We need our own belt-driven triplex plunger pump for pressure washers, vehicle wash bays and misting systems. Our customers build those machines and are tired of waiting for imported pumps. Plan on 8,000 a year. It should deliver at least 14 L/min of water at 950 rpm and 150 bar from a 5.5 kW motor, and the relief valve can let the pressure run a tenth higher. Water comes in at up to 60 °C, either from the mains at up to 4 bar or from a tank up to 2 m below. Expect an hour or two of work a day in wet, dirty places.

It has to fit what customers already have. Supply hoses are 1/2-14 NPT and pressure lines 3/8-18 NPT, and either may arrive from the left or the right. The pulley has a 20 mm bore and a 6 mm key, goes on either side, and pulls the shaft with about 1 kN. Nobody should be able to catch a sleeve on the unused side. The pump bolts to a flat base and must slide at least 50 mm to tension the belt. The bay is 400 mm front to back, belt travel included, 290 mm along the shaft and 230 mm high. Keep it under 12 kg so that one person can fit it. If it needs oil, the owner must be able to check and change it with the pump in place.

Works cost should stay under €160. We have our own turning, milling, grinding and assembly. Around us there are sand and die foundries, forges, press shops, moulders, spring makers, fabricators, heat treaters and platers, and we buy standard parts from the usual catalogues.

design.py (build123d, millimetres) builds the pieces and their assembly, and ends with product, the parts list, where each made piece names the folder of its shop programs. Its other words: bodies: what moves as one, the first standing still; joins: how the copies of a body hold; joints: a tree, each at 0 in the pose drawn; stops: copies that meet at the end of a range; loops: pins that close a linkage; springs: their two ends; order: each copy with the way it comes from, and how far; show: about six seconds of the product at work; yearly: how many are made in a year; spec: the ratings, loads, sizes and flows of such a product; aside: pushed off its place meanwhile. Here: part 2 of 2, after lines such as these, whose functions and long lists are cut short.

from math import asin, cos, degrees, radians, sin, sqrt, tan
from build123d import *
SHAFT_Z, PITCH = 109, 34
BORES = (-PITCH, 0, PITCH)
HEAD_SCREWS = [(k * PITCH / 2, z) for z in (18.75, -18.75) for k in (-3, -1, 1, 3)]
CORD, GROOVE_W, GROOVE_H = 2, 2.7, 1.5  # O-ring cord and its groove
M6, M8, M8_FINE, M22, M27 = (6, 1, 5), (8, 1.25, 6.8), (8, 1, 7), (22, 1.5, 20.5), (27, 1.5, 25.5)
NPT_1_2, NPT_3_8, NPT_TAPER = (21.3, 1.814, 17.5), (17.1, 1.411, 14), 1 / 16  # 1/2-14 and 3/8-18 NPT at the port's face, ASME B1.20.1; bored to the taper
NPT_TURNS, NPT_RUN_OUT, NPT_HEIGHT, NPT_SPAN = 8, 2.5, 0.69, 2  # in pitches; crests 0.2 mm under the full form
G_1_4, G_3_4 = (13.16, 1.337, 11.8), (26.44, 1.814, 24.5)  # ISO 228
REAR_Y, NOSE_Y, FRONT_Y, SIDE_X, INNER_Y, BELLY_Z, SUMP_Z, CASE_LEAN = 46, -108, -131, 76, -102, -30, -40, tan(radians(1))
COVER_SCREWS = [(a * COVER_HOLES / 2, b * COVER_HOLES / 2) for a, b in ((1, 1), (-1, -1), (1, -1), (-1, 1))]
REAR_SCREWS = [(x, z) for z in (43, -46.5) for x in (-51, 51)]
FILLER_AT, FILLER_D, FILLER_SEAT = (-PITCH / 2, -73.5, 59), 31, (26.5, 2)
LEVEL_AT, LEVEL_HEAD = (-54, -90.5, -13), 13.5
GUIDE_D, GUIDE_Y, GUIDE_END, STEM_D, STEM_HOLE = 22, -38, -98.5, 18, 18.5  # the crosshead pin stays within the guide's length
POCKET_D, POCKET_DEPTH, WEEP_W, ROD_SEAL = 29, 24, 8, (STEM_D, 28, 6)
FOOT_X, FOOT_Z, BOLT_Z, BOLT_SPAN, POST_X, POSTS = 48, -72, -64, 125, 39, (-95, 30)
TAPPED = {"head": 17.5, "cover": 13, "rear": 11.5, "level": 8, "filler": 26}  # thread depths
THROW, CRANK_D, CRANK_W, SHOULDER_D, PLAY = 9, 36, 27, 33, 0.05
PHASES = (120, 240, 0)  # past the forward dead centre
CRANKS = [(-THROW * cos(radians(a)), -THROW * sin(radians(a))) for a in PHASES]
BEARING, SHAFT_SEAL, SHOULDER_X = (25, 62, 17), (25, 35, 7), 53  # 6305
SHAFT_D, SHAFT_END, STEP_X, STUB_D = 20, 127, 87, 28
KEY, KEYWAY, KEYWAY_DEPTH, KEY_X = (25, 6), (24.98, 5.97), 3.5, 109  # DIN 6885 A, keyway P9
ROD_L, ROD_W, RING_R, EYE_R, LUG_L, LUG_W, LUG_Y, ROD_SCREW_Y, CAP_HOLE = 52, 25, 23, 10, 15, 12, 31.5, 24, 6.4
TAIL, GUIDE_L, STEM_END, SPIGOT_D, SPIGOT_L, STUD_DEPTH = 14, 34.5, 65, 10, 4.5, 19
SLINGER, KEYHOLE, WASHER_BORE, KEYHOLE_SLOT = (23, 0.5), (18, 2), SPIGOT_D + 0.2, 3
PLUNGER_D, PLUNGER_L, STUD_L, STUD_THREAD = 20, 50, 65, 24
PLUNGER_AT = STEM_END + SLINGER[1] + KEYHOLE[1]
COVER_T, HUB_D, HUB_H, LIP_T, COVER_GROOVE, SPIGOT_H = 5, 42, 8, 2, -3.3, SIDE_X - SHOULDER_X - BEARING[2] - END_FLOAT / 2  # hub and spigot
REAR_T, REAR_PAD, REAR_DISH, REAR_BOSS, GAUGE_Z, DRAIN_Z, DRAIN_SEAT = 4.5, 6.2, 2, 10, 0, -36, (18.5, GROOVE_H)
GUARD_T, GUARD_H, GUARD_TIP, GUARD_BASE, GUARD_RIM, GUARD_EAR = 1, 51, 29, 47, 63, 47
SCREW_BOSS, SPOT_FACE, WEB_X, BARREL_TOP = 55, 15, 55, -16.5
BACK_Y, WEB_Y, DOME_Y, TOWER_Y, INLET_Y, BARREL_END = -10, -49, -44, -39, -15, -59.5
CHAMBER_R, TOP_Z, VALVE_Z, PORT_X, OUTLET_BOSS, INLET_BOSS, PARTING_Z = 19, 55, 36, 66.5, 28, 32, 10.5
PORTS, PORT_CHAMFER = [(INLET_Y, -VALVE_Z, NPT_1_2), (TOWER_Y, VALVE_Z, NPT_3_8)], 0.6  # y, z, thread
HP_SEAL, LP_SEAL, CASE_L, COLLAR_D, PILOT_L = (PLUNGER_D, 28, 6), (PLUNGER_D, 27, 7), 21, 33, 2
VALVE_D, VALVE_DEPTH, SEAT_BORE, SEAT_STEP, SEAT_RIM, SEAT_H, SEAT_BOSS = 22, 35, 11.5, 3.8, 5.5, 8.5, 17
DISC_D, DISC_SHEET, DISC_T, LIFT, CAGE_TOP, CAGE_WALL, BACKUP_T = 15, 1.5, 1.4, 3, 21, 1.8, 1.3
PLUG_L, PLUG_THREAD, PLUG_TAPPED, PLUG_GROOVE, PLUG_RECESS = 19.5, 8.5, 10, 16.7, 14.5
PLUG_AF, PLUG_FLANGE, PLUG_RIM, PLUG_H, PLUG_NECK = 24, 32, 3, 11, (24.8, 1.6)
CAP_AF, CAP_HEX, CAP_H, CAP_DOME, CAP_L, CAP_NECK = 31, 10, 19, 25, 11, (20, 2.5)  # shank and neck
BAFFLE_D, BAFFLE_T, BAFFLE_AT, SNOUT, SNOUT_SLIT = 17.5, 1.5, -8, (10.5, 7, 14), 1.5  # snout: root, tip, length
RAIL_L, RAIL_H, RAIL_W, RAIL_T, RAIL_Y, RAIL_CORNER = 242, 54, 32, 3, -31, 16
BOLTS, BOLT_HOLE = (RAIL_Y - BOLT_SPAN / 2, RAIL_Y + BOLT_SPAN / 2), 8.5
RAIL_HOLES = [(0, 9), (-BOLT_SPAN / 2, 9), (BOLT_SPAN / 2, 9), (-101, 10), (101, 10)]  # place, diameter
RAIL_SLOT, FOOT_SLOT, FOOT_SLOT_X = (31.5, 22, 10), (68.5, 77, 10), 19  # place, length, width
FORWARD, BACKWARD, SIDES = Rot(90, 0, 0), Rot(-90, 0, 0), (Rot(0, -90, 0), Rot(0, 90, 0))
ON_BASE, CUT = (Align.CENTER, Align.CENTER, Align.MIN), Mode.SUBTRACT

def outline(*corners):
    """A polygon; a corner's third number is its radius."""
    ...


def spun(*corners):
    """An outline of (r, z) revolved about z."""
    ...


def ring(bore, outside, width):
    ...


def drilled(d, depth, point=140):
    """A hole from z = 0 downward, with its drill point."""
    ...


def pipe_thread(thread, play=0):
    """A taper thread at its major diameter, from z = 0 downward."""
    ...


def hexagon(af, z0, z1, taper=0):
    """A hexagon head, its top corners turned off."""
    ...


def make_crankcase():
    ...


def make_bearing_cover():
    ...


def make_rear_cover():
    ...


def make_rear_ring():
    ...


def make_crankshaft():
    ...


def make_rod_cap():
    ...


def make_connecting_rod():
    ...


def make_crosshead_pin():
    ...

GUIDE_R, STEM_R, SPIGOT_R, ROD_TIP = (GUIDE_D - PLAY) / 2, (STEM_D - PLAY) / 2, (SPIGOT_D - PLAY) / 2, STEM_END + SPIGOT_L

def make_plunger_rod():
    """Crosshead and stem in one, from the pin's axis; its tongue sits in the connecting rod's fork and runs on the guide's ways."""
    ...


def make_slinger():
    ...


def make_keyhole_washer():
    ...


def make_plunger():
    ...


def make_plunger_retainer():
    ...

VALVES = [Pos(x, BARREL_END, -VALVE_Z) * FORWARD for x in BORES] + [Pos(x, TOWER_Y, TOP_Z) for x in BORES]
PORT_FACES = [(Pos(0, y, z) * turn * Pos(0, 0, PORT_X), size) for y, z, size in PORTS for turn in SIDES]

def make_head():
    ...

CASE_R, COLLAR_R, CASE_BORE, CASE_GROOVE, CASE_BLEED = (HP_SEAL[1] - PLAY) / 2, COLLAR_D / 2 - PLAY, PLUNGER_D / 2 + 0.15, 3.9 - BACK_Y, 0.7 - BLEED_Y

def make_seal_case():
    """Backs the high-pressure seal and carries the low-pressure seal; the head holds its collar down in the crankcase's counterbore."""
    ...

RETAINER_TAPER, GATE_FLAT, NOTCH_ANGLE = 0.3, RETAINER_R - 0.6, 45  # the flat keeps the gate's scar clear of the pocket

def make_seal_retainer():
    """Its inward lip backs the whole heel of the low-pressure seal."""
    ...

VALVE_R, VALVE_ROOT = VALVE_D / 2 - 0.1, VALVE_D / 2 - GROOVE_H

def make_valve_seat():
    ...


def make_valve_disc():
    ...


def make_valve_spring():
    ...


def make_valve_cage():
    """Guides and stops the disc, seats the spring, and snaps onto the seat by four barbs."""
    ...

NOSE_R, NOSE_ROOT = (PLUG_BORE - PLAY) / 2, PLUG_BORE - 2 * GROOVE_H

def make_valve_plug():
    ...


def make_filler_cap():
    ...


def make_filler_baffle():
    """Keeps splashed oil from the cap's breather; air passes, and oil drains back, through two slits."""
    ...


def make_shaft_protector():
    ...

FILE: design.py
def make_rail():
    t, row = RAIL_T, SHAFT_Z + BOLT_Z
    with BuildPart() as part:
        with BuildSketch(Plane.XZ):
            add(outline((0, 0, 2 * t), (RAIL_W, 0), (RAIL_W, t), (t, t, t), (t, RAIL_H), (0, RAIL_H)))
        extrude(amount=RAIL_L / 2, both=True)
        fillet(part.edges().filter_by(Axis.X).group_by(Axis.Z)[-1] + part.edges().filter_by(Axis.Z).group_by(Axis.X)[-1], RAIL_CORNER)
        with BuildSketch(Plane.YZ):
            for y, d in RAIL_HOLES:
                with Locations((y, row)):
                    Circle(d / 2)
            with Locations((-RAIL_SLOT[0], row), (RAIL_SLOT[0], row)):
                SlotOverall(*RAIL_SLOT[1:])
        with BuildSketch(), Locations((FOOT_SLOT_X, -FOOT_SLOT[0]), (FOOT_SLOT_X, FOOT_SLOT[0])):
            SlotOverall(*FOOT_SLOT[1:], rotation=90)
        extrude(amount=t, mode=CUT)
    return part.part


# Bought parts
INLET_SOCKET, OUTLET_SOCKET = 9.53, 7.94  # pipe plugs, flush when wrench-tight; ASME B16.14

def shank(d, length):
    return spun((0, 0), (d / 2, 0), (d / 2, 0.6 - length), (d / 2 - 0.6, -length), (0, -length))


def hex_screw(d, length, af, height):
    return shank(d, length) + hexagon(af, 0, height)


def make_cover_screw(d, af, height):
    """Cross-recessed hexagon screw with captive spring and plain washers."""
    with BuildPart() as part:
        add([shank(d, 16), hexagon(af, 3, 3 + height), spun((0, 0), (d, 0), (d, 1.4), (0.88 * d, 1.4), (0.88 * d, 3, 0.4), (0, 3))])
        for plane in (Plane.XZ, Plane.YZ):
            with BuildSketch(plane):
                add(outline((-d / 2, 3 + height), (d / 2, 3 + height), (1, 4.5), (-1, 4.5)))
            extrude(amount=0.7, both=True, mode=CUT)
    return part.part


def make_head_screw():
    with BuildPart() as part:
        add([shank(8, 70), spun((0, 0), (6.5, 0), (6.5, 7.3), (5.8, 8), (0, 8))])
        with BuildSketch(Plane.XY.offset(8)):
            RegularPolygon(3, 6, major_radius=False)
        extrude(amount=-4.4, mode=CUT)
    return part.part


def make_level_plug():
    with BuildPart() as part:
        add([shank(M8_FINE[0], 6), spun((0, 0), (LEVEL_HEAD / 2, 0), (LEVEL_HEAD / 2, 3, 1), (0, 3))])
        with BuildSketch(Plane.XY.offset(3)):
            Circle(3.3)
            with PolarLocations(3.6, 6):
                Circle(1.2, mode=CUT)
        extrude(amount=-3.5, mode=CUT)
    return part.part


def flanged_plug(thread, length, flange, af):
    return shank(thread[0], length) + Pos(0, 0, 2) * drilled(flange, 2, 180) + hexagon(af, 2, 8)


def pipe_plug(thread, af):
    with BuildPart() as part:
        add(pipe_thread(thread, PLAY))
        with BuildSketch():
            RegularPolygon(af / 2, 6, major_radius=False)
        extrude(amount=-0.8 * af, mode=CUT)
    return part.part


def lip_seal(bore, outside, width):
    """A U-section whose lips point to +z."""
    a, b = bore / 2, outside / 2
    return spun((a + 0.2, 0), (b, 0), (b, width), (b - 1.2, width), (b - 1.4, width / 2), (a + 1.4, width / 2), (a + 1, width), (a - 0.2, width), (a - 0.2, width - 1), (a + 0.2, width / 2))


def o_ring(bore, cord=CORD):
    return Torus((bore + cord) / 2, cord / 2)


if __name__ == "__main__":
    def up(z):
        return Pos(0, 0, z)

    case = up(SHAFT_Z)
    head, rear, filler = case * Pos(0, FRONT_Y), case * Pos(0, REAR_Y) * BACKWARD, case * Pos(FILLER_AT)
    sides = [case * turn * up(SIDE_X) for turn in SIDES]
    bores = [head * Pos(x, 0) * FORWARD for x in BORES]
    plugs = [head * place for place in VALVES]
    valves = [place * up(-VALVE_DEPTH) for place in plugs]
    rods = [case * Pos(x, y, z) * Rot(degrees(asin(z / ROD_L)), 0, 0) * SIDES[1] * Rot(0, 0, -90) for x, (y, z) in zip(BORES, CRANKS)]
    slides = [case * Pos(x, y - sqrt(ROD_L**2 - z**2)) * FORWARD for x, (y, z) in zip(BORES, CRANKS)]
    rod_screws = [rod * Pos(-LUG_L, y) * SIDES[0] for rod in rods for y in (-ROD_SCREW_Y, ROD_SCREW_Y)]
    bolts = [case * Pos(0, y, BOLT_Z) for y in BOLTS]
    inlet, outlet = (head * Pos(PORT_X, y, z) * SIDES[1] for y, z, *_ in PORTS)  # the far ports are plugged

    def at(places, piece):
        return [place * piece for place in places]

    assembly = Compound(children=[
        case * make_crankcase(),  # Crankcase-1
        head * make_head(),  # Head-1
        *at([head * Pos(x, -SCREW_BOSS, z) * FORWARD for x, z in HEAD_SCREWS], make_head_screw()),  # Head screw
        *at([Pos(0, RAIL_Y) * Rot(0, 0, a) * Pos(FOOT_X, 0) for a in (180, 0)], make_rail()),  # Rail
        *at(bolts, SIDES[0] * up(FOOT_X + RAIL_T) * Rot(0, 0, 30) * hex_screw(8, 120, 13, 5.3)),  # Rail bolt
        *at(bolts, SIDES[1] * up(FOOT_X + RAIL_T) * ring(8.1, 14.8, 2)),  # Rail washer
        *at(bolts, SIDES[1] * up(FOOT_X + RAIL_T + 2) * (hexagon(13, 0, 6.8) - Cylinder(4, 20))),  # Rail nut
        case * make_crankshaft(),  # Crankshaft-1
        case * Pos(KEY_X, KEYWAY_DEPTH - SHAFT_D / 2) * FORWARD * extrude(SlotOverall(*KEY), KEY[1]),  # Key-1
        *at(sides, up(SHOULDER_X - SIDE_X) * spun((12.5, 0, 1.1), (18.3, 0), (18.3, BEARING[2]), (12.5, BEARING[2], 1.1))),  # Bearing inner ring
        *at(sides, up(SHOULDER_X - SIDE_X) * spun((18.35, 0.3), (26, 0.3), (26, 0), (31, 0, 1.1), (31, 17, 1.1), (26, 17), (26, 16.7), (18.35, 16.7))),  # Bearing outer ring
        *at(sides, make_bearing_cover()),  # Bearing cover
        *at(sides, up(COVER_GROOVE) * o_ring(59)),  # Cover O-ring
        *at(sides, up(HUB_H - LIP_T) * Rot(180, 0, 0) * lip_seal(*SHAFT_SEAL)),  # Shaft oil seal
        sides[0] * up(COVER_T) * Rot(0, 0, 45) * make_shaft_protector(),  # Shaft protector-1
        *at([side * Pos(u, v, COVER_T + GUARD_T * (side is sides[0] and u == v)) for side in sides for u, v in COVER_SCREWS], make_cover_screw(8, 13, 5.3)),  # Cover screw
        rear * make_rear_cover(),  # Rear cover-1
        rear * up(GROOVE_H / 2) * make_rear_ring(),  # Rear O-ring-1
        *at([rear * Pos(x, -z, REAR_PAD) for x, z in REAR_SCREWS], make_cover_screw(6, 10, 4)),  # Rear screw
        rear * Pos(0, -GAUGE_Z, REAR_BOSS) * ring(26.6, 33, 1.5),  # Gauge gasket-1
        rear * Pos(0, -GAUGE_Z, REAR_BOSS + 1.25) * flanged_plug(G_3_4, 10, 33, 27),  # Oil gauge-1
        rear * Pos(0, -DRAIN_Z, REAR_BOSS - GROOVE_H / 2) * o_ring(13),  # Drain O-ring-1
        rear * Pos(0, -DRAIN_Z, REAR_BOSS) * flanged_plug(G_1_4, 10, 22, 17),  # Drain plug-1
        case * Pos(LEVEL_AT) * SIDES[0] * make_level_plug(),  # Level plug-1
        filler * Rot(0, 0, -8) * make_filler_cap(),  # Filler cap-1
        filler * up(BAFFLE_AT) * make_filler_baffle(),  # Filler baffle-1
        filler * up(-FILLER_SEAT[1] / 2) * o_ring(*CAP_NECK),  # Filler O-ring-1
        *at(rods, make_connecting_rod()),  # Connecting rod
        *at(rods, Rot(0, 0, 180) * make_rod_cap()),  # Rod cap
        *at(rod_screws, ring(6.1, 11.8, 1.6)),  # Rod washer
        *at(rod_screws, up(1.6) * hex_screw(6, 30, 10, 4)),  # Rod screw
        *at(slides, SIDES[1] * make_crosshead_pin()),  # Crosshead pin

        *at(slides, make_plunger_rod()),  # Plunger rod
        *at(slides, up(STEM_END) * make_slinger()),  # Slinger
        *at(slides, up(STEM_END + SLINGER[1]) * make_keyhole_washer()),  # Keyhole washer
        *at(slides, up(PLUNGER_AT) * make_plunger()),  # Plunger
        *at(slides, up(PLUNGER_AT + PLUNGER_L - 1.2) * ring(6, 9, 1.5)),  # Sealing washer
        *at(slides, up(PLUNGER_AT + PLUNGER_L) * make_plunger_retainer()),  # Plunger retainer
        *at(bores, up(-POCKET_DEPTH) * Rot(180, 0, 0) * lip_seal(*ROD_SEAL)),  # Rod oil seal
        *at(bores, up(-POCKET_DEPTH) * Rot(0, 0, NOTCH_ANGLE / 2) * make_seal_retainer()),  # Seal retainer
        *at(bores, make_seal_case()),  # Seal case
        *at(bores, up(CASE_GROOVE) * o_ring(25)),  # Case O-ring
        *at(bores, up(-PILOT_L) * lip_seal(*LP_SEAL)),  # Low-pressure seal
        *at(bores, up(CASE_L) * lip_seal(*HP_SEAL)),  # High-pressure seal
        *at(valves, make_valve_seat()),  # Valve seat
        *at(valves, ring(2 * VALVE_ROOT, VALVE_D, BACKUP_T)),  # Back-up ring
        *at(valves, up((BACKUP_T + SEAT_STEP) / 2) * o_ring(19)),  # Seat O-ring
        *at(valves, up(SEAT_H) * make_valve_disc()),  # Valve disc
        *at(valves, up(SEAT_H + DISC_T) * make_valve_spring()),  # Valve spring
        *at(valves, make_valve_cage()),  # Valve cage
        *at([place * Rot(0, 0, 15 * (k < 3)) for k, place in enumerate(plugs)], make_valve_plug()),  # Valve plug
        *at(plugs, up(-PLUG_GROOVE) * o_ring(NOSE_ROOT)),  # Plug O-ring
        inlet * pipe_plug(NPT_1_2, INLET_SOCKET),  # Inlet plug-1
        outlet * pipe_plug(NPT_3_8, OUTLET_SOCKET),  # Outlet plug-1
    ])


def made(name, material, finish, **more):
    return {name: {"folder": name.lower().replace(" ", "_"), "material": material, "finish": finish, **more}}


def bought(name, sold_as, material, finish, **more):
    return {name: {"bought": sold_as, "material": material, "finish": finish, **more}}


def thread(size, start, end, male=True, place=Location()):
    ends = [list((place * Pos(0, 0, -depth)).position) for depth in (start, end)]
    return [{"male": male, "d": size[0], "pitch": size[1], "from": ends[0], "to": ends[1]}]


def taper_thread(size, male=True, place=Location()):
    """A pipe thread, span by span along its taper."""
    d, pitch, _ = size
    ends = [n * pitch for n in range(0, NPT_TURNS + 1, NPT_SPAN)]
    return [span for start, end in zip(ends, ends[1:]) for span in thread((round(d - end * NPT_TAPER, 2), pitch), start, end, male, place)]


def copies(name, numbers=(1,)):
    return [f"{name}-{n}" for n in numbers]


def put(name, numbers=(1,), way=None, travel=40):
    return {"put": copies(name, numbers), **({"from": way, "travel": travel} if way else {})}


def stretched(name, number):
    return {"put": copies(name, [number]), "in_place": "opened"}


def group(name, way, travel, *steps):
    return [{"group": name, "steps": list(steps)}, {"put": ["@" + name], "from": way, "travel": travel}]


def valve_point(n, z):
    return list((Pos(0, FRONT_Y, SHAFT_Z) * VALVES[n - 1] * Pos(0, 0, z - VALVE_DEPTH)).position)


LEFT, RIGHT, FRONT, REAR, ABOVE = [-1, 0, 0], [1, 0, 0], [0, -1, 0], [0, 1, 0], [0, 0, 1]
TWO, THREE, SIX, EIGHT = (range(1, n + 1) for n in (2, 3, 6, 8))
VALVE_WAY = {n: FRONT if n <= 3 else ABOVE for n in SIX}
BIG_ENDS = {n: [x, y, SHAFT_Z + z] for n, x, (y, z) in zip(THREE, BORES, CRANKS)}
SMALL_ENDS = {n: [x, y - sqrt(ROD_L**2 - z**2), SHAFT_Z] for n, x, (y, z) in zip(THREE, BORES, CRANKS)}
ROD_WAY = {n: list((Vector(BIG_ENDS[n]) - Vector(SMALL_ENDS[n])) / ROD_L) for n in THREE}
ON_ROD = ("Slinger", "Keyhole washer", "Plunger", "Sealing washer", "Plunger retainer")
GREY, NBR = "#7c7e80 paint", ("rubber NBR", "black rubber")

product = {
    "name": "Triplex plunger pump",
    "yearly": 8000,
    "pieces": {
        **made("Crankcase", "aluminium A380", GREY, threads=thread(M22, 0, TAPPED["filler"], False, Pos(FILLER_AT))),
        **made("Bearing cover", "aluminium A380", GREY),
        **made("Rear cover", "aluminium A380", GREY),
        **made("Crankshaft", "alloy steel 42CrMo4", "steel"),
        **made("Connecting rod", "aluminium A380", "aluminium"),
        **made("Rod cap", "aluminium A380", "aluminium"),
        **made("Crosshead pin", "alloy steel 42CrMo4", "steel"),
        **made("Plunger rod", "brass C360", "nickel", threads=thread(M6, 0, STUD_DEPTH, False, Pos(0, 0, ROD_TIP))),
        **made("Slinger", "stainless steel 304", "stainless steel"),
        **made("Keyhole washer", "stainless steel 304", "stainless steel"),
        **made("Plunger retainer", "stainless steel 304", "stainless steel", threads=thread(M6, STUD_L - STUD_THREAD, STUD_L)),
        **made("Seal retainer", "acetal (POM)", "black plastic"),
        **made("Seal case", "brass C360", "nickel"),
        **made("Head", "brass CW617N", "chrome", threads=[t for place in VALVES for t in thread(M27, 0, PLUG_TAPPED, False, place)]
               + [t for place, size in PORT_FACES for t in taper_thread(size, False, place)]),
        **made("Valve seat", "stainless steel 420", "stainless steel"),
        **made("Valve disc", "stainless steel 420", "stainless steel"),
        **made("Valve spring", "stainless steel 304", "stainless steel"),
        **made("Valve cage", "acetal (POM)", "white plastic"),
        **made("Valve plug", "brass CW617N", "chrome", threads=thread(M27, PLUG_NECK[1], PLUG_THREAD)),
        **made("Filler cap", "PP", "#3c3c3e plastic", threads=thread(M22, CAP_NECK[1], CAP_L)),
        **made("Filler baffle", "PP", "#3c3c3e plastic"),
        **made("Shaft protector", "steel DC01", "chrome"),
        **made("Rail", "mild steel S235", "zinc steel"),
        **bought("Plunger", "ground alumina sleeve 20 x 50", "alumina ceramic", "white ceramic", grams=54),
        **bought("Bearing inner ring", "ball bearing 6305 C3 25 x 62 x 17", "bearing steel 100Cr6", "steel", grams=70),
        **bought("Bearing outer ring", "ball bearing 6305 C3 25 x 62 x 17", "bearing steel 100Cr6", "steel", grams=160),
        **bought("Key", "parallel key DIN 6885 A 6 x 6 x 25", "steel C45", "steel"),
        **bought("Shaft oil seal", "radial shaft seal DIN 3760 25 x 35 x 7 NBR", *NBR),
        **bought("Rod oil seal", "lip oil seal 18 x 28 x 6 NBR", *NBR),
        **bought("Low-pressure seal", "lip seal 20 x 27 x 7 NBR, stainless garter", *NBR),
        **bought("High-pressure seal", "plunger lip seal 20 x 28 x 6, fabric-reinforced NBR with bonded anti-extrusion ring, 250 bar, 2 m/s", *NBR),
        **bought("Sealing washer", "sealing washer 6 x 9 x 1.5 NBR", *NBR),
        **bought("Rear O-ring", "O-ring 118 x 2 NBR", *NBR),
        **bought("Gauge gasket", "flat gasket for G3/4, NBR", *NBR),
        **bought("Oil gauge", "oil sight glass G3/4", "PA6", "clear", threads=thread(G_3_4, 0, 10)),
        **bought("Drain plug", "hexagon screw plug G1/4", "steel", "chrome", threads=thread(G_1_4, 0, 10)),
        **bought("Level plug", "hexalobular screw plug M8x1, precoated with sealant", "steel", "zinc steel", threads=thread(M8_FINE, 0, 6)),
        **bought("Inlet plug", "hexagon socket pipe plug 1/2 NPT", "brass", "chrome", threads=taper_thread(NPT_1_2)),
        **bought("Outlet plug", "hexagon socket pipe plug 3/8 NPT", "brass", "chrome", threads=taper_thread(NPT_3_8)),
        **bought("Cover screw", "cross-recessed hexagon screw with captive washers M8x16", "steel", "chrome", threads=thread(M8, 0, 16)),
        **bought("Rear screw", "cross-recessed hexagon screw with captive washers M6x16", "steel", "chrome", threads=thread(M6, 0, 16)),
        **{name: {"bought": size, "finish": "zinc steel"} for name, size in (
            ("Head screw", "ISO4762 M8x70"), ("Rail bolt", "ISO4017 M8x120"), ("Rail nut", "ISO4032 M8"), ("Rod screw", "ISO4017 M6x30"))},
        **bought("Rail washer", "lock washer DIN 127 B 8", "steel", "zinc steel"),
        **bought("Rod washer", "lock washer DIN 127 B 6", "steel", "zinc steel"),
        **{name + " O-ring": {"bought": "ORING " + size, "material": NBR[0]} for name, size in (
            ("Cover", "59x2"), ("Drain", "13x2"), ("Filler", "20x2.5"), ("Case", "25x2"), ("Seat", "19x2"), ("Plug", "21x2"))},
        **bought("Back-up ring", "back-up ring 19 x 22 x 1.3", "acetal (POM)", "white plastic"),
    },
    "bodies": {
        "frame": ["Crankcase-1"],
        "crank": ["Crankshaft-1", "Key-1", *copies("Bearing inner ring", TWO)],
        **{f"rod {n}": [f"Connecting rod-{n}", f"Rod cap-{n}", *copies("Rod screw", (2 * n - 1, 2 * n)), *copies("Rod washer", (2 * n - 1, 2 * n))] for n in THREE},
        **{f"plunger {n}": [f"{name}-{n}" for name in ("Plunger rod", "Crosshead pin", *ON_ROD)] for n in THREE},
        **{f"disc {n}": [f"Valve disc-{n}"] for n in SIX},
    },
    "joins": [
        ["Key-1", "Crankshaft-1", "press"],
        ["Filler baffle-1", "Filler cap-1", "weld"],
        *[[f"Bearing inner ring-{n}", "Crankshaft-1", "press"] for n in TWO],
        *[[f"Shaft oil seal-{n}", f"Bearing cover-{n}", "press"] for n in TWO],
        *[[f"Rod oil seal-{n}", "Crankcase-1", "press"] for n in THREE],
        *[[f"Crosshead pin-{n}", f"Plunger rod-{n}", "press"] for n in THREE],
        *[[f"Valve cage-{n}", f"Valve seat-{n}", "snap"] for n in SIX],
    ],
    "joints": [
        {"name": "crank", "type": "hinge", "on": "frame", "moves": "crank", "at": [0, 0, SHAFT_Z], "axis": RIGHT},
        *[{"name": f"big end {n}", "type": "hinge", "on": "crank", "moves": f"rod {n}", "at": BIG_ENDS[n], "axis": RIGHT} for n in THREE],
        *[{"name": f"stroke {n}", "type": "slide", "on": "frame", "moves": f"plunger {n}", "at": SMALL_ENDS[n], "axis": FRONT,
           "range": [SMALL_ENDS[n][1] + ROD_L + way * THROW for way in (-1, 1)]} for n in THREE],
        *[{"name": f"valve {n}", "type": "slide", "on": "frame", "moves": f"disc {n}", "at": valve_point(n, SEAT_H), "axis": VALVE_WAY[n], "range": [0, LIFT]} for n in SIX],
    ],
    "loops": [{"between": [f"rod {n}", f"plunger {n}"], "at": SMALL_ENDS[n], "axis": RIGHT} for n in THREE],
    "stops": [{"joint": f"valve {n}", "at": lift, "between": [f"Valve disc-{n}", f"{name}-{n}"]} for n in SIX for lift, name in ((0, "Valve seat"), (LIFT, "Valve cage"))],
    "springs": [{"copy": f"Valve spring-{n}", "from": [f"disc {n}", valve_point(n, SEAT_H + DISC_T)], "to": ["frame", valve_point(n, CAGE_TOP - CAGE_WALL)]} for n in SIX],
    "order": [
        put("Crankcase"),
        put("Rod oil seal", THREE, FRONT),
        *[step for n in THREE for step in group(f"drive {n}", REAR, 190, put("Plunger rod", [n]), put("Connecting rod", [n], REAR), put("Crosshead pin", [n], RIGHT))],
        {"put": ["Crankshaft-1"], "path": [[0, 5.7, 0], [210, 0, 0]],  # past the rods, which are pushed fully forward
         "aside": {f"{name}-{n}": [0, GUIDE_END + GUIDE_L + 0.2 - SMALL_ENDS[n][1], 0] for n in THREE for name in ("Connecting rod", "Crosshead pin", "Plunger rod")}},
        *[{"put": [f"Bearing inner ring-{n}", f"Bearing outer ring-{n}"], "from": way, "travel": 80} for n, way in zip(TWO, (LEFT, RIGHT))],
        *[step for n, way, inward in zip(TWO, (LEFT, RIGHT), (RIGHT, LEFT)) for step in group(
            f"cover {n}", way, 65, put("Bearing cover", [n]), put("Shaft oil seal", [n], inward), stretched("Cover O-ring", n))],
        put("Shaft protector", [1], LEFT, 55), put("Cover screw", (1, 2, 3, 4), LEFT, 70), put("Cover screw", (5, 6, 7, 8), RIGHT, 70),
        *[{"put": [f"Rod cap-{n}"], "path": [[4 * v for v in ROD_WAY[n]], [0, 60, 0]]} for n in THREE],
        *[put(name, (2 * n - 1, 2 * n), ROD_WAY[n], 70) for n in THREE for name in ("Rod washer", "Rod screw")],
        *group("rear", REAR, 30, put("Rear cover"), put("Rear O-ring", [1], FRONT), *[put(name, [1], REAR) for name in ("Gauge gasket", "Oil gauge", "Drain O-ring", "Drain plug")]),
        put("Rear screw", (1, 2, 3, 4), REAR), put("Level plug", [1], LEFT),
        *[put(name, THREE, FRONT, 80) for name in (*ON_ROD, "Seal retainer")],
        *group("head", FRONT, 70, put("Head"),
               *[step for n in SIX for way, back in [(VALVE_WAY[n], [-v for v in VALVE_WAY[n]])] for step in (
                   *group(f"valve {n}", way, 45, put("Valve seat", [n]), put("Seat O-ring", [n], back), put("Back-up ring", [n], back),
                          *[put(name, [n], way) for name in ("Valve disc", "Valve spring", "Valve cage")]),
                   *group(f"plug {n}", way, 30, put("Valve plug", [n]), stretched("Plug O-ring", n)))],
               put("High-pressure seal", THREE, REAR),
               *[step for n in THREE for step in group(f"case {n}", REAR, 40, put("Seal case", [n]), stretched("Case O-ring", n), put("Low-pressure seal", [n], REAR))]),
        put("Head screw", EIGHT, FRONT, 90), put("Inlet plug", [1], RIGHT), put("Outlet plug", [1], RIGHT),
        *group("filler", ABOVE, 40, put("Filler cap"), put("Filler baffle", [1], [0, 0, -1]), stretched("Filler O-ring", 1)),
        put("Key", [1], FRONT), put("Rail", [1], LEFT), put("Rail", [2], RIGHT),
        put("Rail bolt", TWO, LEFT, 130), put("Rail washer", TWO, RIGHT), put("Rail nut", TWO, RIGHT),
    ],
    "show": [{"move": {"crank": a + 60, **{f"valve {n}": LIFT * ((sin(radians(a + 30 + PHASES[(n - 1) % 3])) > 0) == (n <= 3)) for n in SIX}},
              "seconds": 0.35, "steady": True} for a in range(0, 1080, 60)],
    "spec": {
        "size": [2 * SHAFT_END, None, None], "grams": 9000,
        "mates": [["Head-1", "1/2 NPT"], ["Head-1", "3/8 NPT"]],
        "work": [{"drive": "crank", "by": "motor", "out": "stroke 3", "travel": 2 * THROW, "newtons": 5400, "rated": 57000}],
        "loads": [{"joint": "crank", "newton_metres": 51}, {"in": "Head-1", "bar": 172}],
        "flows": [{"of": "water", "bar": 172, "in": [3 - PORT_X, FRONT_Y + INLET_Y, SHAFT_Z - VALVE_Z], "out": [3 - PORT_X, FRONT_Y + TOWER_Y, SHAFT_Z + VALVE_Z],
                   "open": {f"valve {n}": LIFT for n in SIX}, "shut": {f"valve {n}": 0 for n in SIX}}],
    },
}
